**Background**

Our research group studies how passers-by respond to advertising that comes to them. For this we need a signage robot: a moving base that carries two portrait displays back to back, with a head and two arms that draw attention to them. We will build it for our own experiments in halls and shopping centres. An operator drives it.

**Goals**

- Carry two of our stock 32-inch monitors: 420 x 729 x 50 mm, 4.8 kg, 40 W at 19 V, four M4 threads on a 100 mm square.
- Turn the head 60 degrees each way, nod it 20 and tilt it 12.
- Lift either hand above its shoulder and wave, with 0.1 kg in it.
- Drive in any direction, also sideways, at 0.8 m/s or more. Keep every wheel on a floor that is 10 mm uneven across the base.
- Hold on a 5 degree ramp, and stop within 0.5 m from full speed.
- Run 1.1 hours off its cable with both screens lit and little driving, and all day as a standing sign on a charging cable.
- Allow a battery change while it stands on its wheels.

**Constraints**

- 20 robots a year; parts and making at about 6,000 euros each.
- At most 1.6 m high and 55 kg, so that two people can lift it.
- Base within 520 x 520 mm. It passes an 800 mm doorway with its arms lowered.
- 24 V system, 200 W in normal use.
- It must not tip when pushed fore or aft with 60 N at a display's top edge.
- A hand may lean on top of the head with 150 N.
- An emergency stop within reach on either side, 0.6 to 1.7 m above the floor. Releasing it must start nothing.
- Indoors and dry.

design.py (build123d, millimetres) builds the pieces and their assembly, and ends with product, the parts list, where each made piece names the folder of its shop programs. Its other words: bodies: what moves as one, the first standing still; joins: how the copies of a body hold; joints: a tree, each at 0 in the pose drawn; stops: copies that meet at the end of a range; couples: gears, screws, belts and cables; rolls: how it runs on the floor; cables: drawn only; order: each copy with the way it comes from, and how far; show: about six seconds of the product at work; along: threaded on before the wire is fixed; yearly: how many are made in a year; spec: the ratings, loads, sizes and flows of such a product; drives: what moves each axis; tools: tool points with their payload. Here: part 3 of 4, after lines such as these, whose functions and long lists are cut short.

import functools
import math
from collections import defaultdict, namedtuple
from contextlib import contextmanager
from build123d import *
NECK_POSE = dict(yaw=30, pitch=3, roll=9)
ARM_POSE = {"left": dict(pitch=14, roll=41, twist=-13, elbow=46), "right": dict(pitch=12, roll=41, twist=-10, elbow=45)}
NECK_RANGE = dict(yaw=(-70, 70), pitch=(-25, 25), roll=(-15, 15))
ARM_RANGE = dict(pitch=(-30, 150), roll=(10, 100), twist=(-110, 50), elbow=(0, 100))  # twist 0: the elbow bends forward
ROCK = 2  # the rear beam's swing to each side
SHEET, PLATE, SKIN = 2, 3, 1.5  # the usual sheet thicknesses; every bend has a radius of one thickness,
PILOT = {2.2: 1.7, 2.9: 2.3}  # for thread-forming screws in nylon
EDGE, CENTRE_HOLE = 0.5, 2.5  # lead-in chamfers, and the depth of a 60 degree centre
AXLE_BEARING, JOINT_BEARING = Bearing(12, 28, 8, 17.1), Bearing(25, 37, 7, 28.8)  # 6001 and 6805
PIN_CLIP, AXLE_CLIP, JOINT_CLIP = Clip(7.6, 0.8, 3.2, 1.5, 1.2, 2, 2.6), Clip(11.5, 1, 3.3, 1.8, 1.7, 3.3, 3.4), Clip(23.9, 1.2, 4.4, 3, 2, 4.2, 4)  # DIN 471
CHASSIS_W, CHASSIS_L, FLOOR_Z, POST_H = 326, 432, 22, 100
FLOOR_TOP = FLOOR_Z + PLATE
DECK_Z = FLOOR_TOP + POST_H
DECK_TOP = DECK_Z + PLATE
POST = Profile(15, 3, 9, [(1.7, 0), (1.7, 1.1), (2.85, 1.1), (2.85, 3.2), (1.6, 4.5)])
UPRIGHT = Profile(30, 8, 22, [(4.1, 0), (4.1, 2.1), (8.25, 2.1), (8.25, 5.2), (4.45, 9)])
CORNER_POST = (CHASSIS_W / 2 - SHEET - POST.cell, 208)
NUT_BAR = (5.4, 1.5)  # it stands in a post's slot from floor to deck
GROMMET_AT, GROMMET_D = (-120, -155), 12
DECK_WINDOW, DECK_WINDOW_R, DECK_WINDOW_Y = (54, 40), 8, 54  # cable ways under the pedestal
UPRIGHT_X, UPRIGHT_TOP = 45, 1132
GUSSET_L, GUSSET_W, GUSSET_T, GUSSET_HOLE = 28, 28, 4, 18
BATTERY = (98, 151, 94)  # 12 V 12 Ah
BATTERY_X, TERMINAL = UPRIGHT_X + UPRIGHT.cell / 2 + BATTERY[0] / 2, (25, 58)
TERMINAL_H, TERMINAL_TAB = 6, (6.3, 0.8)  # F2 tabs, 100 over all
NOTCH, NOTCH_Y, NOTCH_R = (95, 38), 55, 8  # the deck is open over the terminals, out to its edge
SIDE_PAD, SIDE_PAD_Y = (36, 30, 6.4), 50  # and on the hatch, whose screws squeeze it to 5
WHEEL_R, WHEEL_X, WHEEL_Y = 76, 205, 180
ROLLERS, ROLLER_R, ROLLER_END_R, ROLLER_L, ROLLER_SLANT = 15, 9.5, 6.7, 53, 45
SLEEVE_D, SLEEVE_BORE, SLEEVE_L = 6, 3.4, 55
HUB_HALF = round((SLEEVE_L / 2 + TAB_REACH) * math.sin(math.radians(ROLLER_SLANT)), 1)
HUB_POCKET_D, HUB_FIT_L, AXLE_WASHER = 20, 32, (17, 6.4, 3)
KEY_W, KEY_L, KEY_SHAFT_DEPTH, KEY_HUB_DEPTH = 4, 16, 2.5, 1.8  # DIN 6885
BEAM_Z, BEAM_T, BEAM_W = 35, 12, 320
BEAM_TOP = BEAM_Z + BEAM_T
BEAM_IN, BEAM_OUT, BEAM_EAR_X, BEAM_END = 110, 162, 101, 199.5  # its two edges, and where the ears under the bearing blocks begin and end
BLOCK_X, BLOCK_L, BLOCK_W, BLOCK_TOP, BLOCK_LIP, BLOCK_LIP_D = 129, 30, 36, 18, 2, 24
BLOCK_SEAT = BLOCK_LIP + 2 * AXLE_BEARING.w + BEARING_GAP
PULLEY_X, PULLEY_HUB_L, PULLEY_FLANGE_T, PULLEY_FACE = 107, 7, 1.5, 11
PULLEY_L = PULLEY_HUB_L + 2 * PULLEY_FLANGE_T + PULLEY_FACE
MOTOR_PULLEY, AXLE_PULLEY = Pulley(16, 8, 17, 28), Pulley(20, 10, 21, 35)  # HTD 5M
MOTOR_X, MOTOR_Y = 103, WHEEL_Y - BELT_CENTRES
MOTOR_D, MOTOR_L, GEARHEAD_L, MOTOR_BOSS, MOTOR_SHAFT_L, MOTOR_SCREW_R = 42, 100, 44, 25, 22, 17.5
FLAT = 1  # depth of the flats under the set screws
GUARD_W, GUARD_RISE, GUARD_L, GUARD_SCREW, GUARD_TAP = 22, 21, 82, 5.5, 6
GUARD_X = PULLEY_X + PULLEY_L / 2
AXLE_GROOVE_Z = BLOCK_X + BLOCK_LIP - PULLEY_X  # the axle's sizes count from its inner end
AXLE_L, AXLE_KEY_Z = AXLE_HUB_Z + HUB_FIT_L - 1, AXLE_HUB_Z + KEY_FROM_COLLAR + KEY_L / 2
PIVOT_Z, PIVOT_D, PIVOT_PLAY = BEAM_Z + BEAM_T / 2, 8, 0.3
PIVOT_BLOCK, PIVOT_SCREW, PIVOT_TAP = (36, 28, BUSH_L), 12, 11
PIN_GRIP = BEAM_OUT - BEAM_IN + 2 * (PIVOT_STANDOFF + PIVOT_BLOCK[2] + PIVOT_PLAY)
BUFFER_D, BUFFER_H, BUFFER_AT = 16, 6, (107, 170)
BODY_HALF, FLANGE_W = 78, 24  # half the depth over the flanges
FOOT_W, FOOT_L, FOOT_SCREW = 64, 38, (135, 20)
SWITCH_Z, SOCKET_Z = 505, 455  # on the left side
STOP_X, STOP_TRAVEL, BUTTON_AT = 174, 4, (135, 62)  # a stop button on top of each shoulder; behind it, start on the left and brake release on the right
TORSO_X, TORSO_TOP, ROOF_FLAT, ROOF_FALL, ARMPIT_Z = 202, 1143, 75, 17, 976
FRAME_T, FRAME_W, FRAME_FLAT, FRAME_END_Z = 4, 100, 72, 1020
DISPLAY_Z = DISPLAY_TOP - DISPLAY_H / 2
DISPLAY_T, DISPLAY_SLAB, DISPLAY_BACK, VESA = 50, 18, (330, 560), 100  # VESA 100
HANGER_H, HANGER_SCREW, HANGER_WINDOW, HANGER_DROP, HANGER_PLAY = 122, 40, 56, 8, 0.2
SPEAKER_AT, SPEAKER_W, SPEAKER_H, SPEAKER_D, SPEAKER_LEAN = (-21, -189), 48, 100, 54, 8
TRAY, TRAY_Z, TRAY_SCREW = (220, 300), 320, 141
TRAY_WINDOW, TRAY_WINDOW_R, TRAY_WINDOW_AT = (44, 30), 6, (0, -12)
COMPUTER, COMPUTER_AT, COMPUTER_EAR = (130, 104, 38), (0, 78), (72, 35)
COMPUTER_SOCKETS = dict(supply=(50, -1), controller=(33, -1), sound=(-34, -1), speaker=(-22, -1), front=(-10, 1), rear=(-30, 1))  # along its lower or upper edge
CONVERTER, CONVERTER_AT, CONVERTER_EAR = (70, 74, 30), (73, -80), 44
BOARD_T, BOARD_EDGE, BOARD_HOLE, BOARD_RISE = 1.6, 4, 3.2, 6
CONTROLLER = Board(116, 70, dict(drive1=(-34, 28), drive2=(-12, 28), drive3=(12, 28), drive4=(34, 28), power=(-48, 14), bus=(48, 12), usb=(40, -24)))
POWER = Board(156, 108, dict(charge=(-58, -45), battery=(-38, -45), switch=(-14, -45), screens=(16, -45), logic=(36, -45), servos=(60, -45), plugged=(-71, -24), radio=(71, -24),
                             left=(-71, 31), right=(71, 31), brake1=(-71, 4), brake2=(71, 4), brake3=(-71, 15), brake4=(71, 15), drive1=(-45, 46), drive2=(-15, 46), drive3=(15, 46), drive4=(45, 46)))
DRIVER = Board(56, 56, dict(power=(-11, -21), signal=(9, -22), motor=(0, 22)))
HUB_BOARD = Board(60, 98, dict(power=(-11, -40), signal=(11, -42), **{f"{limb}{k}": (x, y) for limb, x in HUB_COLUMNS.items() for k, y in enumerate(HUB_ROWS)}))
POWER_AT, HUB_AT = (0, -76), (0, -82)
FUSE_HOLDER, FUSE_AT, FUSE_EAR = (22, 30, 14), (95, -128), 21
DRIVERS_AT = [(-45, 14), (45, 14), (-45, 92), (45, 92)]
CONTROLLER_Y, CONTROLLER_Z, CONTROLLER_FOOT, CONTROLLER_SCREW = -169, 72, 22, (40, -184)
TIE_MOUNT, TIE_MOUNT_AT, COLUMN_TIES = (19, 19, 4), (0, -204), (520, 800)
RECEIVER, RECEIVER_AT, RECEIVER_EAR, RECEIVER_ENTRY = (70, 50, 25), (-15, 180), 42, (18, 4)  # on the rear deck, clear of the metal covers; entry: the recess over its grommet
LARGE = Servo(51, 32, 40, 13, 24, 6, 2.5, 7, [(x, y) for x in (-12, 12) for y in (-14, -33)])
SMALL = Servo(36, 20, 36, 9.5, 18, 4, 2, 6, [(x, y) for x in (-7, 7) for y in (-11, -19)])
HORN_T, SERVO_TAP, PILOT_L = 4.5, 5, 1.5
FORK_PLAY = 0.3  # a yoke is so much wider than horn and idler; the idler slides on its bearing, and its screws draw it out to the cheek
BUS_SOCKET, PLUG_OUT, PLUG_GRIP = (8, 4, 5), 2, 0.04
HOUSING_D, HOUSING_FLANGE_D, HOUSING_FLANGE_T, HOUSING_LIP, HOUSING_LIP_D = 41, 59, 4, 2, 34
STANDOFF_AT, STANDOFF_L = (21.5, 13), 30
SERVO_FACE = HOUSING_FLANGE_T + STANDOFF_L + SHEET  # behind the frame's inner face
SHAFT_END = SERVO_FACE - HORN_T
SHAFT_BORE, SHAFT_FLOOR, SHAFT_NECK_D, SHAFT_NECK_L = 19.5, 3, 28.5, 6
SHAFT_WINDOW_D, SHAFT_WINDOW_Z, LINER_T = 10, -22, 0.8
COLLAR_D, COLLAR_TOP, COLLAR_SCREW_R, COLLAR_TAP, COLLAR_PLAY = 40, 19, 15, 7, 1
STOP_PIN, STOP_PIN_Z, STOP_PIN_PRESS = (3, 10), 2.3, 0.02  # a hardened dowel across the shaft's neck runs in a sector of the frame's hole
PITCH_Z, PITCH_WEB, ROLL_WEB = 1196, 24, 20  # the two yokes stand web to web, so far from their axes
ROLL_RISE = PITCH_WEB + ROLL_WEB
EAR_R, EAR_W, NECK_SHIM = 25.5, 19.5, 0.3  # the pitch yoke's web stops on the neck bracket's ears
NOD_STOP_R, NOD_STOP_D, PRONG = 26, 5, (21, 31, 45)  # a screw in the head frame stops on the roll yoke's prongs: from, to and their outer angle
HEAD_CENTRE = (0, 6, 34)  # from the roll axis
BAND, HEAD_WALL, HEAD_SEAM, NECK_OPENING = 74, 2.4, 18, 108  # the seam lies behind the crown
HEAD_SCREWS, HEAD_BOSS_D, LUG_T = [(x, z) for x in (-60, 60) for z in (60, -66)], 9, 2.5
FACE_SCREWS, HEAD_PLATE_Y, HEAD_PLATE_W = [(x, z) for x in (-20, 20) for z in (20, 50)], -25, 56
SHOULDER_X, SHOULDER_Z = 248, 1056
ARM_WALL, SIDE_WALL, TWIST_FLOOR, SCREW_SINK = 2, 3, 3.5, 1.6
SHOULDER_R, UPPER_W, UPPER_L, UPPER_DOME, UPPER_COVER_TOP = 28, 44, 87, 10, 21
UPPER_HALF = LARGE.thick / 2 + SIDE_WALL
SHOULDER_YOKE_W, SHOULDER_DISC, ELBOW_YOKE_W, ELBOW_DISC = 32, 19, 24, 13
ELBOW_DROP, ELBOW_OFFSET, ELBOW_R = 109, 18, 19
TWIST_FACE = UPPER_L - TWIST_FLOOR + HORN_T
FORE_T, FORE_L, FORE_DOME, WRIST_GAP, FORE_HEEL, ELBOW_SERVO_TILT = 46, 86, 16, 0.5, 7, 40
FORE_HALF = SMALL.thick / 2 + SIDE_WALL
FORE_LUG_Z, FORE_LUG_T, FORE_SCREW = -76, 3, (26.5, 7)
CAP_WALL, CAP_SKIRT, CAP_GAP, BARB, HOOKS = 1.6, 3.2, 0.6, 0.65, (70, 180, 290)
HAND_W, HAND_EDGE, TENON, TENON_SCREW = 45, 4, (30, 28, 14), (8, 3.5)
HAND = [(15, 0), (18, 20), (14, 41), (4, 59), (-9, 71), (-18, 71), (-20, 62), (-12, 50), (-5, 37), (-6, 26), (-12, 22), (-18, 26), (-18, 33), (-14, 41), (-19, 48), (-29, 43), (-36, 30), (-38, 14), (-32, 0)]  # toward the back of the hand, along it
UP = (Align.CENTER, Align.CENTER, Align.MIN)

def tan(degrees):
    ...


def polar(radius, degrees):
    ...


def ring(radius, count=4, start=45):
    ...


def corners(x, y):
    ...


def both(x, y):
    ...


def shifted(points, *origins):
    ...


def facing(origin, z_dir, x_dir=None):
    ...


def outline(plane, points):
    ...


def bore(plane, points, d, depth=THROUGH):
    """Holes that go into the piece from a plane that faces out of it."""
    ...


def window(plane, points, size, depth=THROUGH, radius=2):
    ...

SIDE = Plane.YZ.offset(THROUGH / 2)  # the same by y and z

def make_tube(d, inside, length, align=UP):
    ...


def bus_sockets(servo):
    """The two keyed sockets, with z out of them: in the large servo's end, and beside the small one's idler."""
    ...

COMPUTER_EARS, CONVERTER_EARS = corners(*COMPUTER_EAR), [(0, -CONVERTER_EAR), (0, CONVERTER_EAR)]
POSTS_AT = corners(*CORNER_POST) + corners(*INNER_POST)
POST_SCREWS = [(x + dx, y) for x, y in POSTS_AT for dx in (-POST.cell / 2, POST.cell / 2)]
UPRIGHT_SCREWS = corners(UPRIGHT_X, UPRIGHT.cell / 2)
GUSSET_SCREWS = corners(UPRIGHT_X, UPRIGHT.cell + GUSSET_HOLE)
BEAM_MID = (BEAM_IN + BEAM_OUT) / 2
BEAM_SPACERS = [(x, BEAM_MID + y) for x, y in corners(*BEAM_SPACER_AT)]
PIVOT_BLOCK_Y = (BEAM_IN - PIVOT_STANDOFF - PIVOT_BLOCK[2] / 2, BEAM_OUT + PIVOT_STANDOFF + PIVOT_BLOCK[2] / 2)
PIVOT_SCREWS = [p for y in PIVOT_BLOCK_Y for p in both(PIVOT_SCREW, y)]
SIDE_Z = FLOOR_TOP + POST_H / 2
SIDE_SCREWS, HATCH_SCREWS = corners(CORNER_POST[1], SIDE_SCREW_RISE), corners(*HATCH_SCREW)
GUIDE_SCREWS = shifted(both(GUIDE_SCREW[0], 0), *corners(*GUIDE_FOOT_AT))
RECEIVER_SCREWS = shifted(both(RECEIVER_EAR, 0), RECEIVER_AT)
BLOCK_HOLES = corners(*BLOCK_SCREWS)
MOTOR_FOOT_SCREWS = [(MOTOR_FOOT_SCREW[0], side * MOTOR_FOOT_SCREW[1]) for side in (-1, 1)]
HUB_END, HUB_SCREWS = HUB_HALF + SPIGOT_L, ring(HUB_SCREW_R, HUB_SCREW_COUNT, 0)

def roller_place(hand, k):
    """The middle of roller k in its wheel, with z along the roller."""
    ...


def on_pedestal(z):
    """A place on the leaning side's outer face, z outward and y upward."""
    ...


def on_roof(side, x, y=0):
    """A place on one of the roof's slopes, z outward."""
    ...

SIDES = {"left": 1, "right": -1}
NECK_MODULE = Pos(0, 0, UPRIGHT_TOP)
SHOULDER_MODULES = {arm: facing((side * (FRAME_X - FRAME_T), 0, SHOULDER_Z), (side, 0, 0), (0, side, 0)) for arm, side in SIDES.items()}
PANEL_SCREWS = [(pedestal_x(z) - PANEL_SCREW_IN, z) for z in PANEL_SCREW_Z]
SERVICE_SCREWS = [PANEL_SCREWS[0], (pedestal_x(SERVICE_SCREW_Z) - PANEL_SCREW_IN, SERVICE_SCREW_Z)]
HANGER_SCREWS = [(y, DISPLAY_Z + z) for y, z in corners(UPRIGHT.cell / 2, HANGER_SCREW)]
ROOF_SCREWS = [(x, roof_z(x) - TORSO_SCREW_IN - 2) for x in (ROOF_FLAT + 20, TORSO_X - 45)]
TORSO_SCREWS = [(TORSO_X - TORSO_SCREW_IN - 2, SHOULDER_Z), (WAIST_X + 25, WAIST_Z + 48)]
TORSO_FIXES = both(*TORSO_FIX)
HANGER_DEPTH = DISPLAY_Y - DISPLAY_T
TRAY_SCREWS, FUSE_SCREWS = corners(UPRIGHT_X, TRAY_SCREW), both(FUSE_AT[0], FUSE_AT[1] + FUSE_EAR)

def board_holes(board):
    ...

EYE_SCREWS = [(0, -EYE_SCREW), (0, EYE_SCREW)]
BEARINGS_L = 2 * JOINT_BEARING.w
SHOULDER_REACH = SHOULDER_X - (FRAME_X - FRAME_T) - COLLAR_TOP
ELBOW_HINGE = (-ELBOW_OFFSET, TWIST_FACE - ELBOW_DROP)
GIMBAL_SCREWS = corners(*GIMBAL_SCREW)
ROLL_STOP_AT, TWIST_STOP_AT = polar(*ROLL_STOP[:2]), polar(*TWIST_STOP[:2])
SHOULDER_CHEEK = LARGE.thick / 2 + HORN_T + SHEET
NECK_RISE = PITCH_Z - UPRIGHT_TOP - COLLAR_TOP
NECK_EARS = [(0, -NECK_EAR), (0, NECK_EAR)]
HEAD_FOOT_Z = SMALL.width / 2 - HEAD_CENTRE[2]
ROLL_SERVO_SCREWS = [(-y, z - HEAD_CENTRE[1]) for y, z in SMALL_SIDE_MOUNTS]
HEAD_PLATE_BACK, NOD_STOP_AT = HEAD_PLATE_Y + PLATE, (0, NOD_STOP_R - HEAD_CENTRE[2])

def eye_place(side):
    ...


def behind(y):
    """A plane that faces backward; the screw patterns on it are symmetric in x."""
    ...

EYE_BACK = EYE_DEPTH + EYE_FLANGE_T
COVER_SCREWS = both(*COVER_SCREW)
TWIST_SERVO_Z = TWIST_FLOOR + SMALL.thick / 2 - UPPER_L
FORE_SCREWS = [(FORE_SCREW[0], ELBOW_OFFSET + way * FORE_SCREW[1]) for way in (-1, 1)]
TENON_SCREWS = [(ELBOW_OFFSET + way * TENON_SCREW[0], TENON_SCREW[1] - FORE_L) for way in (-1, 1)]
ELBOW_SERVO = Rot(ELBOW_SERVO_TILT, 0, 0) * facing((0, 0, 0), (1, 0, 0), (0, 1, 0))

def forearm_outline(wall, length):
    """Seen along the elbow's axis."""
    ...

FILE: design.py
def fore_dome(wall):
    with BuildPart() as dome:
        with BuildSketch():
            with Locations((FORE_HALF, ELBOW_OFFSET)):
                Ellipse(FORE_DOME - wall, FORE_T / 2 - wall)
        extrude(amount=WRIST_GAP - FORE_L - wall)
        top = forearm_outline(wall, 0)[:3]
        extrude(outline(Plane.YZ, [(-FORE_T, top[0][1]), *top[1:], (FORE_T, top[2][1] - 1), (FORE_T, 1), (-FORE_T, 1)]), amount=3 * FORE_HALF, both=True, mode=Mode.SUBTRACT)
        bore(SIDE, [(0, 0)], 2 * (ELBOW_R + CAP_GAP + wall))
        if wall:
            with Locations((FORE_HALF, ELBOW_OFFSET, FORE_LUG_Z)):
                Box(3 * FORE_DOME, 2 * FORE_SCREW[1] + 7, 9, align=UP, mode=Mode.SUBTRACT)
        else:
            split(bisect_by=Plane.YZ.offset(FORE_HALF), keep=Keep.TOP)
    return dome.part


def make_forearm_cover(side):
    """Open at the wrist, where its two screws go in."""
    with BuildPart() as cover:
        add(fore_dome(0))
        add(fore_dome(ARM_WALL), mode=Mode.SUBTRACT)
        bore(Plane.XY.offset(FORE_LUG_Z + 9), FORE_SCREWS, PILOT[2.9], 9)
        if side < 0:
            mirror(about=Plane.YZ, mode=Mode.REPLACE)
    return cover.part


def make_forearm_cover_left():
    return make_forearm_cover(1)


def make_forearm_cover_right():
    return make_forearm_cover(-1)


def make_hand():
    """A mitten with thumb and fingers as wide as the palm, in the forearm's frame."""
    points, wall = [(ELBOW_OFFSET + u, -FORE_L - v) for u, v in HAND], FORE_HALF - SIDE_WALL
    with BuildPart() as hand:
        with BuildSketch(Plane.YZ):
            with BuildLine():
                Spline(points)
                Line(points[-1], points[0])
            make_face()
        extrude(amount=HAND_W / 2, both=True)
        fillet([e for e in hand.edges().filter_by(GeomType.BSPLINE) if abs(e.center().X) > 1], HAND_EDGE)
        with BuildSketch(Plane.XY.offset(-FORE_L)):
            with Locations((wall - TENON[0] / 2, ELBOW_OFFSET)):
                RectangleRounded(*TENON[:2], 1.5)
        extrude(amount=TENON[2])
        chamfer(hand.edges().group_by(Axis.Z)[-1], EDGE)
        window(Plane.XY.offset(TENON[2] - FORE_L), [(-3, ELBOW_OFFSET)], (TENON[0] - 18, TENON[1] - 8), TENON[2] + 14)  # lightens the palm
        bore(Plane.YZ.offset(wall), TENON_SCREWS, PILOT[2.9], 11)
    return hand.part


def make_cap(radius, height, rim, disc, notch):
    """A dome that snaps over the round end of a yoke, whose outer face is z = 0 and whose arm leaves toward +x."""
    def dome(wall):
        with BuildSketch(Plane.XZ) as half:
            with Locations((0, rim)):
                Ellipse(radius - wall, height - rim - wall)
            Rectangle(radius, 2 * height, align=(Align.MIN, Align.MIN), mode=Mode.INTERSECT)
            with Locations((0, rim)):
                Rectangle(radius, height, align=(Align.MIN, Align.MAX), mode=Mode.SUBTRACT)
                Rectangle(radius - wall, rim + CAP_SKIRT, align=(Align.MIN, Align.MAX))
        return half.sketch

    # The barb's back is a ramp: it takes up the sheet's tolerance, and lets go when the cap is prised.
    hook = [(disc + 0.1, height), (disc + 0.1, 0.04 - SHEET), (disc - BARB, -SHEET - 0.3), (disc + 0.2, -CAP_SKIRT), (disc + 1.1, -CAP_SKIRT), (disc + 1.1, height)]
    with BuildPart() as room:
        revolve(dome(CAP_WALL), Axis.Z)
        with Locations((disc / 2, 0, 0.3)):
            Box(radius, notch, height, align=(Align.MIN, Align.CENTER, Align.MAX))
        add(make_tube(2 * disc - 3, 2 * disc - 6, height), mode=Mode.SUBTRACT)  # the seat on the yoke
        for angle in HOOKS:  # two stand past the middle, so the three centre the cap
            revolve(outline(Plane.XZ.rotated((0, 0, angle - 9)), hook), Axis.Z, 18, mode=Mode.SUBTRACT)
    with BuildPart() as cap:
        revolve(dome(0), Axis.Z)
        add(room.part, mode=Mode.SUBTRACT)
    return cap.part


def make_shoulder_cap():
    return make_cap(SHOULDER_R, 8.5, 0.5, SHOULDER_DISC, SHOULDER_YOKE_W + 1)


def make_elbow_cap():
    return make_cap(ELBOW_R, 12.5, 1, ELBOW_DISC, ELBOW_YOKE_W + 3)


# ================================================================ putting it together: each copy's place, body and step, in the order of assembly
# Stop screws, and screws in the wheel drives and in the servos' horns, go in with medium thread lock, which no join names
PLACES, BODIES, STEPS = defaultdict(list), {"frame": []}, [[]]
JOINS, JOINTS, DRIVES, COUPLES, STOPS, TYRES, TOOLS = [], [], [], [], [], [], []
SCREW_NAMES = {"ISO7380": "Button screw M", "ISO4762": "Cap screw M", "ISO10642": "Countersunk screw M", "ISO7045": "Pan screw M", "TAPPING": "Tapping screw "}
SCREWS = {}
X, Y, Z = (1, 0, 0), (0, 1, 0), (0, 0, 1)
BACK, FLIP = (0, 0, -1), Rot(180, 0, 0)


def numbers(vector):
    return [round(v, 4) + 0.0 for v in vector]


def spot(place, point=(0, 0, 0)):
    return numbers((place * Pos(*point)).position)


def heading(place, way=Z):
    return numbers((place * Pos(*way)).position - place.position)


def copy(name, place, body):
    PLACES[name].append(place)
    BODIES.setdefault(body, []).append(f"{name}-{len(PLACES[name])}")
    return BODIES[body][-1]


def fit(name, places, body="frame", way=Z, travel=30, **how):
    """Puts in copies of a piece, each from its own way; those that come from one side go in together."""
    names, steps = [], defaultdict(list)
    for place in places if isinstance(places, list) else [places]:
        names.append(copy(name, place, body))
        steps[tuple(heading(place, way))].append(names[-1])
    STEPS[-1] += [{"put": put, **(how or {"from": list(side), "travel": travel})} for side, put in steps.items()]
    return names if isinstance(places, list) else names[0]


def fit_unit(parts, way=Z, travel=30, **how):
    """Puts in the parts of one bought unit, given as (name, place, body)."""
    names = [copy(*part) for part in parts]
    STEPS[-1].append({"put": names, **(how or {"from": heading(parts[0][1], way), "travel": travel})})
    return names


@contextmanager
def group(name, way=None, travel=None, path=None):
    """What is fitted inside is built on the bench, and then comes in as one."""
    STEPS.append([])
    yield
    steps = STEPS.pop()
    STEPS[-1] += [{"group": name, "steps": steps}, {"put": ["@" + name], **({"path": path} if path else {"from": list(way), "travel": travel})}]


def screw(standard, d, length, face, points, body="frame"):
    """Screws whose heads bear on a face, which looks along its z."""
    name = f"{SCREW_NAMES[standard]}{d}x{length}"
    SCREWS[name] = (standard, d, length)
    return fit(name, [face * Pos(*p) for p in points], body, travel=length + 2)


def under(face, depth=0):
    """The other side of a face, with its x kept."""
    return face * Pos(0, 0, -depth) * FLIP


def flipped(points):
    return [(x, -y) for x, y in points]


def level(z):
    return Pos(0, 0, z)


def hinge(name, on, moves, place, axis=Z, limits=None, now=0, **more):
    JOINTS.append({"name": name, "type": "hinge", "on": on, "moves": moves, "at": spot(place), "axis": heading(place, axis), **({"range": [v - now for v in limits]} if limits else {}), **more})


def fit_bearing(kind, place, fixed, turning, way=Z):
    """Gives the inner ring, which is tight on its shaft; the outer one slides into its seat and is shut in."""
    return fit_unit([(f"{kind} inner ring", place, turning), (f"{kind} outer ring", place, fixed)], way, 55)[0]


def clinch(thread, sheet, face, points, body="frame"):
    """Nuts pressed into a sheet from the given face; the screws come from its other side."""
    JOINS.extend([nut, sheet, "press"] for nut in fit(f"Clinch nut M{thread}", [face * Pos(*p) for p in points], body, travel=5))


def fit_circlip(name, place, body):
    return fit(name, place, body, in_place="opened")


def fit_servo(servo, joint, speed, case, horn, way=Z, travel=30, path=None, horn_name=None):
    """case and horn: (place, body). Its lead is plugged in on the bench."""
    size, rated, peak = ("Large", 3, 7.6) if servo is LARGE else ("Small", 1.5, 3.2)
    with group(f"{joint} servo and lead", heading(case[0], way), travel, path):
        parts = fit_unit([(f"{size} servo", *case), (horn_name or f"{size} servo horn", *horn)])
        JOINS.append([fit("Servo plug", case[0] * bus_sockets(servo)[0], case[1], travel=8), parts[0], "press"])
    DRIVES.append({"joint": joint, "by": parts, "rated": rated, "peak": peak, "speed": speed, "brake": False})


def servo_screws(servo, face, points, body, length=6):
    screw("ISO7380" if servo is LARGE else "ISO7045", servo.thread, length, face, points, body)


def horn_screws(servo, horn, body):
    """Through both arms of a yoke, into horn and idler."""
    for face in (horn, under(horn, FORK_PLAY)):
        servo_screws(servo, face * level(servo.thick / 2 + HORN_T + SHEET), ring(servo.circle), body)


def fit_board(name, board, sheet, face):
    """On four standoffs; gives the place of its top."""
    clinch(3, sheet, under(face, SHEET), board_holes(board))
    fit("Board standoff", [face * Pos(*p) for p in board_holes(board)], travel=10)
    fit(name, face * level(BOARD_RISE), travel=50)
    screw("ISO7380", 3, 5, face * level(BOARD_RISE + BOARD_T), board_holes(board))
    return face * level(BOARD_RISE + BOARD_T)


# ---------------------------------------------------------------- base
CORNERS = {"front right": (-1, -1), "front left": (1, -1), "rear right": (-1, 1), "rear left": (1, 1)}
CARRIER = {-1: "frame", 1: "rocker"}
CHASSIS_SIDES = [facing((side * (CHASSIS_W / 2 - SHEET), 0, SIDE_Z), (side, 0, 0), (0, side, 0)) for side in (-1, 1)]


def outward(side, x, y):
    return facing((side * x, y, WHEEL_R), (side, 0, 0), BACK)


def fit_pulley(name, pulley, place, body, way):
    wheel = fit(name, place, body, way)
    fit("Set screw M4x5", place * facing((pulley.bore / 2 - FLAT + 5, 0, PULLEY_HUB_L / 2), X), body, travel=10)
    return wheel


def fit_drive(corner):
    side, end = CORNERS[corner]
    carrier, wheel, rotor = CARRIER[end], f"{corner} wheel", f"{corner} motor"
    axle, seat = outward(side, PULLEY_X, end * WHEEL_Y), facing((side * BLOCK_X, end * WHEEL_Y, WHEEL_R), (side, 0, 0), (0, side, 0))
    with group(f"{corner} bearing block", Z, 70):
        fit("Bearing block", seat, carrier)
        with group(f"{corner} axle", (side, 0, 0), 60):
            shaft = fit("Axle", axle, wheel)
            outer = fit_bearing("Axle bearing", seat * level(BLOCK_SEAT - AXLE_BEARING.w), carrier, wheel, BACK)
            fit("Bearing spacer", seat * level(BLOCK_LIP + AXLE_BEARING.w), carrier, BACK, 45)
            inner = fit_bearing("Axle bearing", seat * level(BLOCK_LIP), carrier, wheel, BACK)
            JOINS.extend([[inner, shaft, "press"], [outer, shaft, "press"]])
            fit_circlip("Circlip 12", axle * level(AXLE_GROOVE_Z - AXLE_CLIP.t), wheel)
        fit_circlip("Bore circlip 28", seat * level(BLOCK_SEAT), carrier)
        driven = fit_pulley("Axle pulley", AXLE_PULLEY, axle, wheel, BACK)
        fit("Key", axle * facing((AXLE_BEARING.bore / 2 - KEY_SHAFT_DEPTH, 0, AXLE_KEY_Z), X, Z), wheel, travel=6)
    screw("ISO7380", 5, 20, under(Pos(side * (BLOCK_X + BLOCK_L / 2), end * WHEEL_Y, BEAM_Z)), BLOCK_HOLES, carrier)
    face, foot = outward(side, MOTOR_X, end * MOTOR_Y), facing((side * MOTOR_X, end * MOTOR_Y, BEAM_TOP), Z, (side, 0, 0))
    with group(f"{corner} gear motor", Z, 70):
        fit("Motor bracket", foot, carrier)
        output = face * Rot(0, 0, 180)  # the flat faces up, where the key reaches the set screw
        motor = fit_unit([("Gear motor", face, carrier), ("Gear motor shaft", output, rotor)], BACK)
        screw("ISO7380", 4, 10, face * level(PLATE), ring(MOTOR_SCREW_R), carrier)
        driver = fit_pulley("Motor pulley", MOTOR_PULLEY, output * level(PULLEY_X - MOTOR_X), rotor, Z)
    # The belt is slipped over the pulleys while the motor's bracket is still loose
    belt = fit("Belt", facing((side * (PULLEY_X + PULLEY_L - PULLEY_FLANGE_T - PULLEY_FACE / 2), end * WHEEL_Y, WHEEL_R), X, (0, -end, 0)), carrier, in_place="wound")
    screw("ISO7380", 5, 10, foot * level(PLATE), MOTOR_FOOT_SCREWS, carrier)
    guard = Pos(side * GUARD_X, end * BEAM_END, PIVOT_Z) * Rot(0, 0, 90 - 90 * end)
    fit("Belt guard", guard, carrier, travel=60)
    screw("ISO7380", 3, 6, guard * behind(SKIN).location, both(GUARD_SCREW, 0), carrier)
    hinge(wheel, carrier, wheel, Pos(side * WHEEL_X, end * WHEEL_Y, WHEEL_R), X)
    hinge(rotor, carrier, rotor, Pos(side * MOTOR_X, end * MOTOR_Y, WHEEL_R), X)
    COUPLES.append({"follows": rotor, "drive": wheel, "between": [driver, driven], "belt": belt})
    DRIVES.append({"joint": wheel, "by": motor, "rated": 2.4, "peak": 4.8, "speed": 756, "brake": True})


def fit_wheel(corner):
    """Seen from above, the rollers point at the robot's middle."""
    side, end = CORNERS[corner]
    wheel, hand, place = f"{corner} wheel", -side * end, outward(side, WHEEL_X, end * WHEEL_Y)
    treads = []
    with group(wheel, (side, 0, 0), 60):
        fit("Hub", place, wheel)
        for face in (place, place * FLIP):
            fit("Wheel plate right" if hand > 0 else "Wheel plate left", face, wheel)
            screw("ISO7380", 4, 8, face * level(HUB_HALF + SHEET), HUB_SCREWS, wheel)
        for k in range(ROLLERS):
            roller, middle = f"{corner} roller {k + 1}", place * roller_place(hand, k)
            with group(roller, heading(middle, X), 25):
                # The tread is moulded on its core, not pushed on
                core, tread = fit("Roller core", middle, roller), fit("Roller tread", middle, roller, travel=SLEEVE_L + 1)
                fit("Roller sleeve", middle, wheel, travel=SLEEVE_L + 1)
            screw("ISO4762", 3, 65, middle * level(SLEEVE_L / 2 + SHEET), [(0, 0)], wheel)
            fit("Lock nut M3", under(middle, SLEEVE_L / 2 + SHEET), wheel, travel=8)
            JOINS.append([tread, core, "overmould"])
            hinge(roller, wheel, roller, middle)
            treads.append(tread)
    floor = place * level(HUB_FIT_L - HUB_END)
    fit("Axle washer", floor, wheel)
    screw("ISO7380", 6, 12, floor * level(AXLE_WASHER[2]), [(0, 0)], wheel)
    TYRES.append([wheel, *treads])

def build_chassis():
    floor, underside = level(FLOOR_TOP), under(level(FLOOR_Z))
    fit("Floor plate", level(FLOOR_Z))
    buffers = fit("Rocker buffer", [under(floor * Pos(*p)) for p in both(*BUFFER_AT)], way=BACK)
    JOINS.extend([[name, "Floor plate-1", "glue"] for name in [*buffers, fit("Tie mount", floor * Pos(*TIE_MOUNT_AT))]])
    fit("Beam spacer", [floor * Pos(x, -y) for x, y in BEAM_SPACERS])
    for end, name in ((-1, "front"), (1, "rear")):
        with group(f"{name} beam", Z, 90):
            beam = fit("Axle beam", Pos(0, 0, BEAM_Z) * Rot(0, 0, 90 - 90 * end), CARRIER[end])
            fit_drive(f"{name} right")
            fit_drive(f"{name} left")
            if end > 0:
                for y, way in zip(PIVOT_BLOCK_Y, (1, -1)):
                    place = facing((0, y - way * PIVOT_BLOCK[2] / 2, PIVOT_Z), (0, way, 0), (-way, 0, 0))
                    with group(f"pivot block {y:.0f}", (0, -way, 0), 10):
                        JOINS.append([fit("Pivot block", place), fit("Pivot bush", place * level(PIVOT_BLOCK[2])), "press"])
                pin = facing((0, BEAM_MID, PIVOT_Z), Y)
                # The pin floats in beam and bushes
                fit("Pivot pin", pin, "rocker", travel=PIN_GRIP + 5)
                fit_circlip("Circlip 8", [pin * level(z) for z in (PIN_GRIP / 2, -PIN_GRIP / 2 - PIN_CLIP.t)], "rocker")
    screw("ISO7380", 5, 20, underside, BEAM_SPACERS)
    screw("ISO7380", 5, 12, underside, flipped(PIVOT_SCREWS))
    hinge("rocker", "frame", "rocker", Pos(0, BEAM_MID, PIVOT_Z), Y, (-ROCK, ROCK), holds_by="load")  # it follows an uneven floor
    STOPS.extend({"joint": "rocker", "at": way * ROCK, "between": [beam, name]} for way, name in zip((-1, 1), buffers))
    fit("Post", [floor * Pos(*p) for p in POSTS_AT], travel=110)
    screw("ISO7380", 3, 10, underside, POST_SCREWS)
    fit("Upright", [floor * Pos(*p) * Rot(0, 0, 90) for p in both(UPRIGHT_X, 0)], travel=110)
    screw("ISO7380", 8, 20, underside, UPRIGHT_SCREWS)
    with group("controller", Z, 110):
        bracket = fit("Controller bracket", Location())
        BOARDS["controller"] = fit_board("Controller board", CONTROLLER, bracket, facing((0, CONTROLLER_Y, CONTROLLER_Z), (0, -1, 0), X))
    screw("ISO7380", 3, 5, floor * level(SHEET), both(*CONTROLLER_SCREW))
    for face in CHASSIS_SIDES:
        fit("Nut bar", [face * Pos(*p, -POST.slot[1][1] - NUT_BAR[1]) for p in both(CORNER_POST[1], 0)], way=Y, travel=POST_H)
    with group("deck", Z, UPRIGHT_TOP):
        deck = fit("Deck", level(DECK_Z))
        clinch(6, deck, under(level(DECK_Z)), GUSSET_SCREWS)
        clinch(4, deck, under(level(DECK_Z)), corners(*FOOT_SCREW) + flipped(RECEIVER_SCREWS))
        JOINS.extend([pad, deck, "glue"] for pad in fit("Battery pad", [under(Pos(*p, DECK_Z)) for p in both(BATTERY_X, 0)]))
        JOINS.extend([grommet, deck, "snap"] for grommet in fit("Grommet", [Pos(*p, DECK_TOP) for p in (GROMMET_AT, RECEIVER_AT)], travel=8))
        JOINS.extend([trim, deck, "snap"] for trim in fit("Deck trim", [Pos(0, end * DECK_WINDOW_Y, DECK_Z + PLATE / 2) for end in (-1, 1)], travel=8))
        notches = [Pos(side * CHASSIS_W / 2, NOTCH_Y, DECK_Z + PLATE / 2) * Rot(0, 0, 90 - 90 * side) for side in (-1, 1)]
        JOINS.extend([trim, deck, "snap"] for trim in fit("Notch trim", notches, travel=8))
    screw("ISO10642", 3, 10, level(DECK_TOP), POST_SCREWS)
    for corner, (side, end) in CORNERS.items():
        face = CHASSIS_SIDES[side > 0]
        with group(f"{corner} chassis side", (side, 0, 0), 90):
            sheet = fit("Chassis side" if side == end else "Chassis side mirrored", Rot(0, 0, 90 - 90 * side))
            clinch(3, sheet, level(FLOOR_TOP + SHEET), [(x, y) for x, y in GUIDE_SCREWS if x * side > 0 and y * end > 0])
            clinch(3, sheet, under(face), [(u, v) for u, v in HATCH_SCREWS if u * side * end > 0])
    for face in CHASSIS_SIDES:
        screw("ISO7380", 3, 6, face * level(SHEET), SIDE_SCREWS)
    screw("ISO7380", 3, 8, underside, GUIDE_SCREWS)


TERMINALS = [Pos(x, y - 5, FLOOR_TOP + BATTERY[2] + TERMINAL_H - TERMINAL_TAB[1] / 2) for x, y in shifted(both(*TERMINAL), *both(BATTERY_X, 0))]  # from the right: minus, plus, minus, plus


def fit_batteries():
    """They are changed with the robot on its wheels: the leads come off behind the service panel, the hatch lifts away, and the tab draws the battery out."""
    for name, face, (x, y) in zip(("right", "left"), CHASSIS_SIDES, both(BATTERY_X, 0)):
        with group(f"{name} battery", heading(face), 180):
            battery = fit("Battery", Pos(x, y, FLOOR_TOP))
            JOINS.append([fit("Pull tab", face * level(BATTERY_X + BATTERY[0] / 2 + SHEET - CHASSIS_W / 2), travel=5), battery, "glue"])
        JOINS.extend([boot, battery, "press"] for boot in fit("Terminal boot", [place for place in TERMINALS if place.position.X * x > 0], way=(0, -1, 0), travel=8))
        with group(f"{name} hatch", path=[heading(face, (0, 0, SIDE_PAD[2] + 0.5)), [0, 0, 140]]):
            hatch = fit("Battery hatch", face * level(SHEET))
            JOINS.extend([pad, hatch, "glue"] for pad in fit("Side pad", [under(face * Pos(*p, SHEET)) for p in both(SIDE_PAD_Y, 0)]))
        screw("ISO7380", 3, 6, face * level(2 * SHEET), HATCH_SCREWS)


# ---------------------------------------------------------------- column, electrics and covers
BOARDS = {}
DISPLAYS = {end: facing((0, end * HANGER_DEPTH, DISPLAY_Z), (0, end, 0), (-end, 0, 0)) for end in (-1, 1)}
TRAYS = {end: facing((0, end * UPRIGHT.cell, TRAY_Z), (0, end, 0), (-end, 0, 0)) for end in (-1, 1)}
UPRIGHT_SIDES = [facing((side * (UPRIGHT_X + UPRIGHT.cell / 2), 0, 0), (side, 0, 0), (0, side, 0)) for side in (-1, 1)]
GUSSET_BOLTS = both(UPRIGHT_X, DECK_TOP + GUSSET_HOLE - TRAY_Z)


def build_column():
    # Slot nuts are slid in from the slot's end, not rolled in from the front
    for face, points in [*((tray, GUSSET_BOLTS + TRAY_SCREWS) for tray in TRAYS.values()), *((face, HANGER_SCREWS) for face in UPRIGHT_SIDES)]:
        fit("Slot nut M6", [face * Pos(*p, -UPRIGHT.slot[1][1]) * Rot(0, 0, 90) for p in points], way=X, travel=UPRIGHT_TOP - DECK_Z)
    for face in UPRIGHT_SIDES:  # these stay two turns loose until the displays hang on them, and are then tightened through the pedestal's sides
        screw("ISO7380", 6, 10, face * level(HANGER_PLAY + SHEET), HANGER_SCREWS)
    for upright, (x, y) in enumerate(both(UPRIGHT_X - UPRIGHT.cell / 2, 0), 1):
        JOINS.extend([mount, f"Upright-{upright}", "glue"] for mount in fit("Tie mount", [facing((x, y, z), (-x, 0, 0), Z) for z in COLUMN_TIES], travel=10))
    for end, tray in TRAYS.items():
        fit("Gusset", [Pos(x, end * UPRIGHT.cell, DECK_TOP) * Rot(0, 0, 90 - 90 * end) for x in (-UPRIGHT_X, UPRIGHT_X)], way=Y)
        screw("ISO7380", 6, 12, tray * level(GUSSET_T), GUSSET_BOLTS)
    screw("ISO7380", 6, 12, level(DECK_TOP + GUSSET_T), GUSSET_SCREWS)
    front, rear = (TRAYS[end] * level(SHEET) for end in (-1, 1))
    with group("computer tray", (0, -1, 0), 60):
        tray = fit("Computer tray", TRAYS[-1])
        JOINS.append([fit("Tray trim", TRAYS[-1] * Pos(*TRAY_WINDOW_AT, SHEET / 2), travel=8), tray, "snap"])
        for name, at, ears in (("Computer", COMPUTER_AT, COMPUTER_EARS), *zip(("Servo converter", "Screen converter"), both(*CONVERTER_AT), [CONVERTER_EARS] * 2)):
            clinch(4, tray, under(TRAYS[-1] * Pos(*at)), ears)
            fit(name, front * Pos(*at))
            screw("ISO7380", 4, 6, front * Pos(*at, SHEET), ears)
        BOARDS["hub"] = fit_board("Servo hub board", HUB_BOARD, tray, front * Pos(*HUB_AT))
    with group("driver tray", Y, 60):
        tray = fit("Driver tray", TRAYS[1])
        BOARDS["power"] = fit_board("Power board", POWER, tray, rear * Pos(*POWER_AT))
        for k, at in enumerate(DRIVERS_AT, 1):
            BOARDS[f"drive{k}"] = fit_board("Driver board", DRIVER, tray, rear * Pos(*at))
        clinch(4, tray, under(TRAYS[1]), flipped(FUSE_SCREWS))
        fit("Battery fuse", [rear * Pos(*p) for p in both(*FUSE_AT)])
        screw("ISO7380", 4, 6, rear * level(SHEET), FUSE_SCREWS)
    for face in (front, rear):
        screw("ISO7380", 6, 10, face, TRAY_SCREWS)


def body_face(end, depth=0):
    return facing((0, end * (BODY_HALF + depth), 0), (0, end, 0), (-end, 0, 0))


def fit_panel(name, end, screws):
    fit(name, body_face(end))
    screw("ISO7380", 3, 5, body_face(end, SKIN), [p for at in screws for p in both(*at)])


def clinch_flanges(sheet, sides, front, rear):
    for end, screws in ((-1, front), (1, rear)):
        clinch(3, sheet, under(body_face(end), SHEET), [(-end * side * x, -z) for side in sides for x, z in screws])


def build_pedestal():
    with group("left pedestal side", X, 80):
        side = fit("Pedestal side left", Location())
        clinch_flanges(side, [1], PANEL_SCREWS, SERVICE_SCREWS + PANEL_SCREWS[1:])
        JOINS.append([fit("Main switch", on_pedestal(SWITCH_Z)), side, "snap"])
        fit("Charge socket", on_pedestal(SOCKET_Z))
        fit("Charge socket nut", on_pedestal(SOCKET_Z), way=BACK, travel=20)
    with group("right pedestal side", (-1, 0, 0), 80):
        clinch_flanges(fit("Pedestal side right", Rot(0, 0, 180)), [-1], PANEL_SCREWS, SERVICE_SCREWS + PANEL_SCREWS[1:])
    screw("ISO7380", 4, 8, level(DECK_TOP + SHEET), corners(*FOOT_SCREW))
    fit_panel("Front panel", -1, PANEL_SCREWS)
    fit_panel("Rear panel", 1, PANEL_SCREWS[1:])


def fit_module(joint, face, angle, body, speed):
    """Housing, two bearings, hollow shaft and servo, behind a face of the shoulder frame."""
    turning = face * Rot(0, 0, angle)
    with group(f"{joint} housing", heading(face, BACK), 25):
        fit("Joint housing", face)
        rings = [fit_bearing("Joint bearing", face * level(-k * JOINT_BEARING.w), "frame", body) for k in (2, 1)]
    fit("Module standoff", [under(face, HOUSING_FLANGE_T) * Pos(*p) for p in corners(*STANDOFF_AT)], path=[heading(face, (0, 0, -25)), [0, -FRAME_W, 0]])
    with group(f"{joint} shaft", heading(face), 45):
        shaft = fit("Joint shaft", turning, body)
        JOINS.append([fit("Stop pin", turning * facing((0, SHAFT_BORE / 2, STOP_PIN_Z), Y), body, travel=8), shaft, "press"])
    JOINS.extend([inner, shaft, "press"] for inner in rings)
    fit_circlip("Circlip 25", turning * level(-BEARINGS_L - JOINT_CLIP.t), body)
    middle = level(-SERVO_FACE - LARGE.thick / 2)
    with group(f"{joint} servo", heading(face, BACK), 15):
        fit("Servo plate", face * level(-SERVO_FACE))
        fit_servo(LARGE, joint, speed, (face * middle, "frame"), (turning * middle, body), way=BACK)
        servo_screws(LARGE, face * level(SHEET - SERVO_FACE), LARGE.mounts, "frame")
    servo_screws(LARGE, turning * level(SHAFT_FLOOR - SHAFT_END), ring(LARGE.circle), body)
    screw("ISO7380", 4, 8, under(face, SERVO_FACE), corners(*STANDOFF_AT))  # last, where the shaft has put the plate
    JOINS.append([fit("Shaft grommet", turning * level(SHAFT_WINDOW_Z), body, way=(0, -1, 0), travel=8), shaft, "snap"])


# ---------------------------------------------------------------- neck and head
NECK = level(PITCH_Z) * Rot(0, 0, NECK_POSE["yaw"])
GIMBAL = NECK * Rot(-NECK_POSE["pitch"], 0, 0)
ROLL_AXIS = GIMBAL * level(ROLL_RISE)
NOD = ROLL_AXIS * Rot(0, -NECK_POSE["roll"], 0)
HEAD = NOD * Pos(*HEAD_CENTRE)
ALONG_X, ALONG_Y, LYING = facing((0, 0, 0), X, Y), behind(0).location, facing((0, 0, 0), Y, BACK)


def fit_buttons(name, side):
    stop, button, joint = on_roof(side, STOP_X), on_roof(side, *BUTTON_AT), f"{name} stop button"
    body, head = fit_unit([("Stop button body", stop, "frame"), ("Stop button head", stop, joint)])
    fit("Stop button nut", stop, way=BACK, travel=15)
    JOINTS.append({"name": joint, "type": "slide", "on": "frame", "moves": joint, "at": spot(stop), "axis": heading(stop, BACK), "range": [0, STOP_TRAVEL], "holds_by": [head, body]})
    STOPS.append({"joint": joint, "at": STOP_TRAVEL, "between": [head, body]})
    fit("Push button", button)
    fit("Push button nut", button, way=BACK)


def build_torso():
    with group("shoulder frame", Z, 130):
        fit("Shoulder frame", Location())
        for arm, side in SIDES.items():
            fit_module(f"{arm} shoulder pitch", SHOULDER_MODULES[arm], -side * ARM_POSE[arm]["pitch"], f"{arm} shoulder", 120)
        fit_module("neck yaw", NECK_MODULE, NECK_POSE["yaw"], "neck", 120)
    top = level(UPRIGHT_TOP + FRAME_T)
    screw("ISO7380", 8, 20, top, UPRIGHT_SCREWS)
    fit("Neck bracket", [NECK * level(-NECK_RISE), NECK * Pos(-NECK_SHIM, 0, -NECK_RISE) * Rot(0, 0, 180)], "neck")
    screw("ISO7380", 3, 8, NECK * level(SHEET - NECK_RISE), ring(COLLAR_SCREW_R), "neck")
    fit_servo(LARGE, "neck pitch", 90, (NECK * ALONG_X, "neck"), (GIMBAL * ALONG_X, "gimbal"), way=Y, travel=50)
    fit("Neck shim", NECK * ALONG_X * level(-LARGE.thick / 2 - NECK_SHIM), "neck", way=X, travel=40)
    for face in (NECK * ALONG_X, NECK * ALONG_X * Rot(0, 180, 0) * level(NECK_SHIM)):
        servo_screws(LARGE, face * level(LARGE.thick / 2 + SHEET), LARGE.mounts, "neck")
    fit("Pitch yoke", GIMBAL * level(PITCH_WEB), "gimbal", travel=50)
    horn_screws(LARGE, GIMBAL * ALONG_X, "gimbal")
    fit("Neck sleeve", top, travel=95)
    screw("ISO7380", 3, 6, top * level(PLATE), NECK_EARS)
    for name, side in SIDES.items():
        turn = Rot(0, 0, 90 - 90 * side)
        with group(f"{name} torso side", (side, 0, 0), 100):
            clinch_flanges(fit("Torso side", turn), [side], TORSO_SCREWS, TORSO_SCREWS)
        screw("ISO7380", 4, 6, turn * Plane.YZ.offset(TORSO_X).location, TORSO_FIXES)
    with group("torso roof", Z, 130):
        clinch_flanges(fit("Torso roof", Location()), [-1, 1], ROOF_SCREWS, ROOF_SCREWS)
        for name, side in SIDES.items():
            fit_buttons(name, side)
    for end in (-1, 1):
        fit_panel("Torso panel", end, ROOF_SCREWS + TORSO_SCREWS)


def build_head():
    web = GIMBAL * level(PITCH_WEB)
    fit("Roll yoke", web * Rot(0, 0, 90) * FLIP, "gimbal", BACK)
    screw("ISO7380", 3, 5, web * level(SHEET), GIMBAL_SCREWS, "gimbal")
    fit_servo(SMALL, "neck roll", 90, (NOD * LYING, "head"), (ROLL_AXIS * LYING, "gimbal"), way=(-1, 0, 0))
    horn_screws(SMALL, ROLL_AXIS * LYING, "gimbal")
    fit("Head frame", HEAD, "head")
    servo_screws(SMALL, HEAD * level(HEAD_FOOT_Z + PLATE), ROLL_SERVO_SCREWS, "head")
    screw("ISO7380", NOD_STOP_D, 10, HEAD * behind(HEAD_PLATE_BACK).location, [NOD_STOP_AT], "head")
    with group("face", heading(HEAD, (0, -1, 0)), 120):
        fit("Face shell", HEAD, "head")
        for side in (-1, 1):
            eye = HEAD * eye_place(side)
            JOINS.append([fit("Eye ring", eye, "head", BACK, 20), fit("Pupil", eye, "head", travel=10), "glue"])
            fit("Eye board", eye * level(-EYE_BACK - BOARD_T), "head", BACK, 15)
            screw("TAPPING", 2.2, 6.5, under(eye, EYE_BACK + BOARD_T), EYE_SCREWS, "head")
    screw("TAPPING", 2.9, 13, HEAD * behind(HEAD_PLATE_BACK).location, FACE_SCREWS, "head")
    for name, side in SIDES.items():
        fit(f"Side cap {name}", HEAD, "head", (side, 0, 0))
    fit("Rear shell", HEAD, "head", Y, 100)
    screw("TAPPING", 2.9, 16, HEAD * behind(HEAD_SEAM + PLATE).location, HEAD_SCREWS, "head")
    for axis, on, moves, place, way in (("yaw", "frame", "neck", NECK, Z), ("pitch", "neck", "gimbal", NECK, (-1, 0, 0)), ("roll", "gimbal", "head", ROLL_AXIS, (0, -1, 0))):
        hinge(f"neck {axis}", on, moves, place, way, NECK_RANGE[axis], NECK_POSE[axis])


# ---------------------------------------------------------------- arms
def arm_frames(arm):
    """Shoulder, upper arm, elbow yoke and forearm."""
    side, pose = SIDES[arm], ARM_POSE[arm]
    shoulder = Pos(side * SHOULDER_X, 0, SHOULDER_Z) * Rot(-pose["pitch"], 0, 0)
    upper = shoulder * Rot(0, -side * pose["roll"], 0)
    elbow = upper * Rot(0, 0, side * pose["twist"]) * level(-TWIST_FACE)
    return shoulder, upper, elbow, elbow * Pos(0, *ELBOW_HINGE) * Rot(-pose["elbow"], 0, 0)


def build_arm(arm):
    side, (shoulder, upper, elbow, fore) = SIDES[arm], arm_frames(arm)
    links = [f"{arm} {link}" for link in ("shoulder", "upper arm", "elbow", "forearm")]
    joints = [f"{arm} {joint}" for joint in ("shoulder pitch", "shoulder roll", "twist", "elbow")]
    web, pin = shoulder * facing((-side * SHOULDER_REACH, 0, 0), (-side, 0, 0), Y), elbow * Pos(0, *ELBOW_HINGE)
    fork = fit("Shoulder yoke", web, links[0], BACK)
    screw("ISO7380", 3, 8, under(web, SHEET), ring(COLLAR_SCREW_R), links[0])
    with group(links[1], heading(upper, BACK), 60):
        fit(f"Upper arm {arm}", upper, links[1])
        twist = Rot(0, 180, 0)
        fit_servo(SMALL, joints[2], 150, (upper * level(TWIST_SERVO_Z) * twist, links[1]), (elbow * level(TWIST_SERVO_Z + TWIST_FACE) * twist, links[2]),
                  path=[heading(upper, (0, 0, HORN_T + 0.3)), heading(upper, (0, -40, 0))], horn_name="Twist servo horn")  # no idler: the roll servo's plug has its room
        servo_screws(SMALL, upper * level(SCREW_SINK - UPPER_L) * twist, SMALL.mounts, links[1])
        fit_servo(LARGE, joints[1], 120, (upper * ALONG_Y, links[1]), (shoulder * ALONG_Y, links[0]), way=BACK, travel=50)
        servo_screws(LARGE, upper * ALONG_Y * level(UPPER_HALF - SCREW_SINK), LARGE.mounts, links[1], 5)
        fit("Upper cover front", upper * Rot(0, 0, 180), links[1], Y, 50)
        fit("Upper cover rear", upper, links[1], Y)
        screw("TAPPING", 2.9, 13, upper * ALONG_Y * level(UPPER_HALF + ARM_WALL), COVER_SCREWS, links[1])
    horn_screws(LARGE, shoulder * ALONG_Y, links[0])
    fit("Set screw M4x6", shoulder * facing((side * ROLL_STOP_AT[0], SHOULDER_CHEEK, ROLL_STOP_AT[1]), Y), links[0], travel=10)
    knuckle = fit("Elbow yoke", elbow, links[2], BACK)
    servo_screws(SMALL, under(elbow, SHEET), ring(SMALL.circle), links[2])
    fit("Set screw M3x5", under(elbow * Pos(side * TWIST_STOP_AT[0], TWIST_STOP_AT[1]), SHEET), links[2], travel=10)
    with group(links[3], heading(fore, BACK), 45):
        fit("Forearm", fore, links[3])
        fit_servo(SMALL, joints[3], 150, (fore * ELBOW_SERVO, links[3]), (pin * ALONG_X, links[2]), way=BACK, travel=50)
        servo_screws(SMALL, fore * ELBOW_SERVO * level(FORE_HALF - SCREW_SINK), SMALL.mounts, links[3], 5)
        hand = fit("Hand", fore, links[3], BACK)
        screw("TAPPING", 2.9, 13, fore * ALONG_X * level(FORE_HALF), TENON_SCREWS, links[3])
        for name, way in SIDES.items():
            fit(f"Forearm cover {name}", fore, links[3], (way, 0, 0))
            screw("TAPPING", 2.9, 9.5, under(fore * level(FORE_LUG_Z - FORE_LUG_T)), [(way * x, -y) for x, y in FORE_SCREWS], links[3])
    horn_screws(SMALL, pin * ALONG_X, links[2])
    for way, play in ((-1, FORK_PLAY), (1, 0)):
        JOINS.append([fit("Shoulder cap", shoulder * facing((0, way * (SHOULDER_CHEEK + play), 0), (0, way, 0), (-side, 0, 0)), links[0], travel=10), fork, "snap"])
        JOINS.append([fit("Elbow cap", pin * facing((way * (SMALL.thick / 2 + HORN_T + SHEET + play), 0, 0), (way, 0, 0), (0, *polar(1, 38))), links[2], travel=10), knuckle, "snap"])
    axes = ((shoulder, (-1, 0, 0)), (shoulder, (0, -side, 0)), (elbow, (0, 0, side)), (pin, (-1, 0, 0)))
    for joint, on, moves, (place, way), axis in zip(joints, ["frame", *links], links, axes, ARM_RANGE):
        hinge(joint, on, moves, place, way, ARM_RANGE[axis], ARM_POSE[arm][axis])
    TOOLS.append({"on": hand, "at": spot(fore, (0, ELBOW_OFFSET + HAND[4][0], -FORE_L - HAND[4][1])), "payload_kg": 0.1})


def hang_displays():
    for end, face in DISPLAYS.items():
        with group("front display" if end < 0 else "rear display", path=[[0, 0, HANGER_DROP], [0, end * 120, 0]]):
            fit_unit([("Display", face, "frame"), ("Screen", face, "frame")])
            fit("Display hanger", face, way=BACK)
            screw("ISO7380", 4, 10, under(face, SHEET), corners(VESA / 2, VESA / 2))


SPEAKER = Pos(*SPEAKER_AT, DECK_TOP)
build_chassis()
build_column()
build_torso()
build_pedestal()
build_head()
for name in SIDES:
    build_arm(name)
for name in CORNERS:
    fit_wheel(name)
fit_batteries()
hang_displays()
fit("Radio receiver", Pos(*RECEIVER_AT, DECK_TOP))
screw("ISO7380", 4, 8, level(DECK_TOP + SHEET), RECEIVER_SCREWS)
fit_panel("Service panel", 1, SERVICE_SCREWS)
JOINS.append([fit_unit([("Speaker", SPEAKER, "frame"), ("Speaker grille", SPEAKER, "frame")])[0], "Deck-1", "rests"])


# ================================================================ cables
# Rails:
#   24 V battery, two 12 V 12 Ah in series, each with a 30 A fuse at its plus terminal: main switch (30 A; 22 A at full load), then the branches of the power board.
#   Charge socket (30 A), by fuse 15 A: a 27.6 V 10 A float charger carries the standing sign's 160 W all day, and charges with the other 4 A. Its plug holds K1 and the brakes off.
#   Cut-off: the start button pulls K3 in, which holds itself and feeds screens and logic. Under 21 V a comparator drops it, and with it every relay and load; the computer is told to halt at 22 V.
#   19 V screens, K3, fuse 7.5 A and the screen converter (8 A): computer 1.3 A, two displays 2.1 A each. The computer feeds the speaker (5 V 0.6 A) and commands the controller by USB.
#   24 V logic, K3 and fuse 2 A: controller board, which makes 5 V 2 A (both eyes, through the hub) and 3.3 V; one 6-core cable to each driver and to the power board, and a 7-core one to the hub.
#   24 V drives, fuse 15 A and relay K1, precharged: four driver boards, 2.2 A each, 4.4 A peak. Each feeds one motor by an 8-core cable, and passes two Hall lines on, for travel and direction.
#   24 V brakes, through the stop buttons and relay K5: four coils of 0.15 A, a 2-core cable each. Holding the release button opens them, to push the robot by hand.
#   12 V servos, fuse 15 A, relay K2 and the servo converter (20 A; all eleven at rated torque take 16 A), by XT60 to the hub board. Each servo, with its own encoder, has its own
#     0.5 mm2 lead, 10 A socket and self-resetting fuse (3 A for a large one, which stalls at 4 A; 2 A for a small one, 2.5 A); none carries another's current.
#   Hold to run: the radio receiver, on the logic rail, closes its contacts only while it hears that the operator's switch is held. Without them K1 and K5 drop: no drive, brakes closed, servos on.
#     Once the drives' rail has dropped, the controller permits K1 again only at zero command. K5's coil is fed through a second contact of K1, so the brakes stay closed until then.
#   Stop: the contacts of both buttons lie in series with K4, which holds itself and feeds K2 and, through the radio receiver's contacts, K1 and K5. A stop cuts wheels and servos, closes the brakes and leaves the screens on.
#     Releasing it starts nothing: the start button must pull K4 in again, and the controller, which reads K4 and the drives' rail (for a welded K1), permits K1 and K2 only at zero command.
#   An operator drives it by game pad, with no sensor for obstacles. The controller speeds the wheels up at 1 m/s2, slows them at 1.2, and stops them when commands fail for 0.3 s. No fans.
CABLES = []
BEND = 4  # diameters
BUS = 1.4  # a flat three-core servo lead
TRAY_TOP = UPRIGHT.cell + SHEET
UNDER_TRAY, UNDER_DECK = TRAY_Z - TRAY[1] / 2 - 10, DECK_Z - 6
WINDOW_Z = TRAY_Z + TRAY_WINDOW_AT[1]


def lead(d, colour, *way):
    """Straight runs with round bends. A corner is a point on the frame, or (body, point)."""
    bodies, points = zip(*[(c[0], Vector(*c[1])) if isinstance(c[0], str) else ("frame", Vector(*c)) for c in way])
    runs = [b - a for a, b in zip(points, points[1:])]
    wanted = [0, *(BEND * d * tan(a.get_angle(b) / 2) for a, b in zip(runs, runs[1:])), 0]
    shares = [min(1, run.length / (a + b + 0.01)) for run, a, b in zip(runs, wanted, wanted[1:])]
    reach = [0, *(w * min(a, b) for w, a, b in zip(wanted[1:], shares, shares[1:])), 0]
    through = []
    for k, run in enumerate(runs):
        along = run.normalized()
        ends = [(bodies[k], points[k] + along * reach[k]), (bodies[k + 1], points[k + 1] - along * reach[k + 1])]
        if (ends[1][1] - ends[0][1]).length < d:
            ends = ends[:1] if k == 0 else ends[1:]
        through += [[body, numbers(point), numbers(along)] for body, point in ends]
    CABLES.append({"d": d, "finish": f"{colour} rubber", "through": through})


def on(body, place, *points):
    return [(body, spot(place, point)) for point in points]


def plug(board, name, rise):
    """The two corners of a lead that leaves a board's socket: at the socket, and so high above it."""
    at = {"controller": CONTROLLER, "power": POWER, "hub": HUB_BOARD}.get(board, DRIVER).plugs[name]
    return [spot(BOARDS[board], (*at, z)) for z in (1, rise)]


def socket(servo, body, place, rise):
    """The same at a servo's plug."""
    return on(body, place * bus_sockets(servo)[0], (0, 0, PLUG_OUT - 0.5), (0, 0, PLUG_OUT + rise))


def at_computer(name, reach):
    x, edge = COMPUTER_SOCKETS[name]
    return [(x, -TRAY_TOP - COMPUTER[2] / 2, TRAY_Z + COMPUTER_AT[1] + edge * (COMPUTER[1] / 2 + z)) for z in (-0.9, reach)]


def moved(point, x=None, y=None, z=None):
    return [old if new is None else new for old, new in zip(point, (x, y, z))]
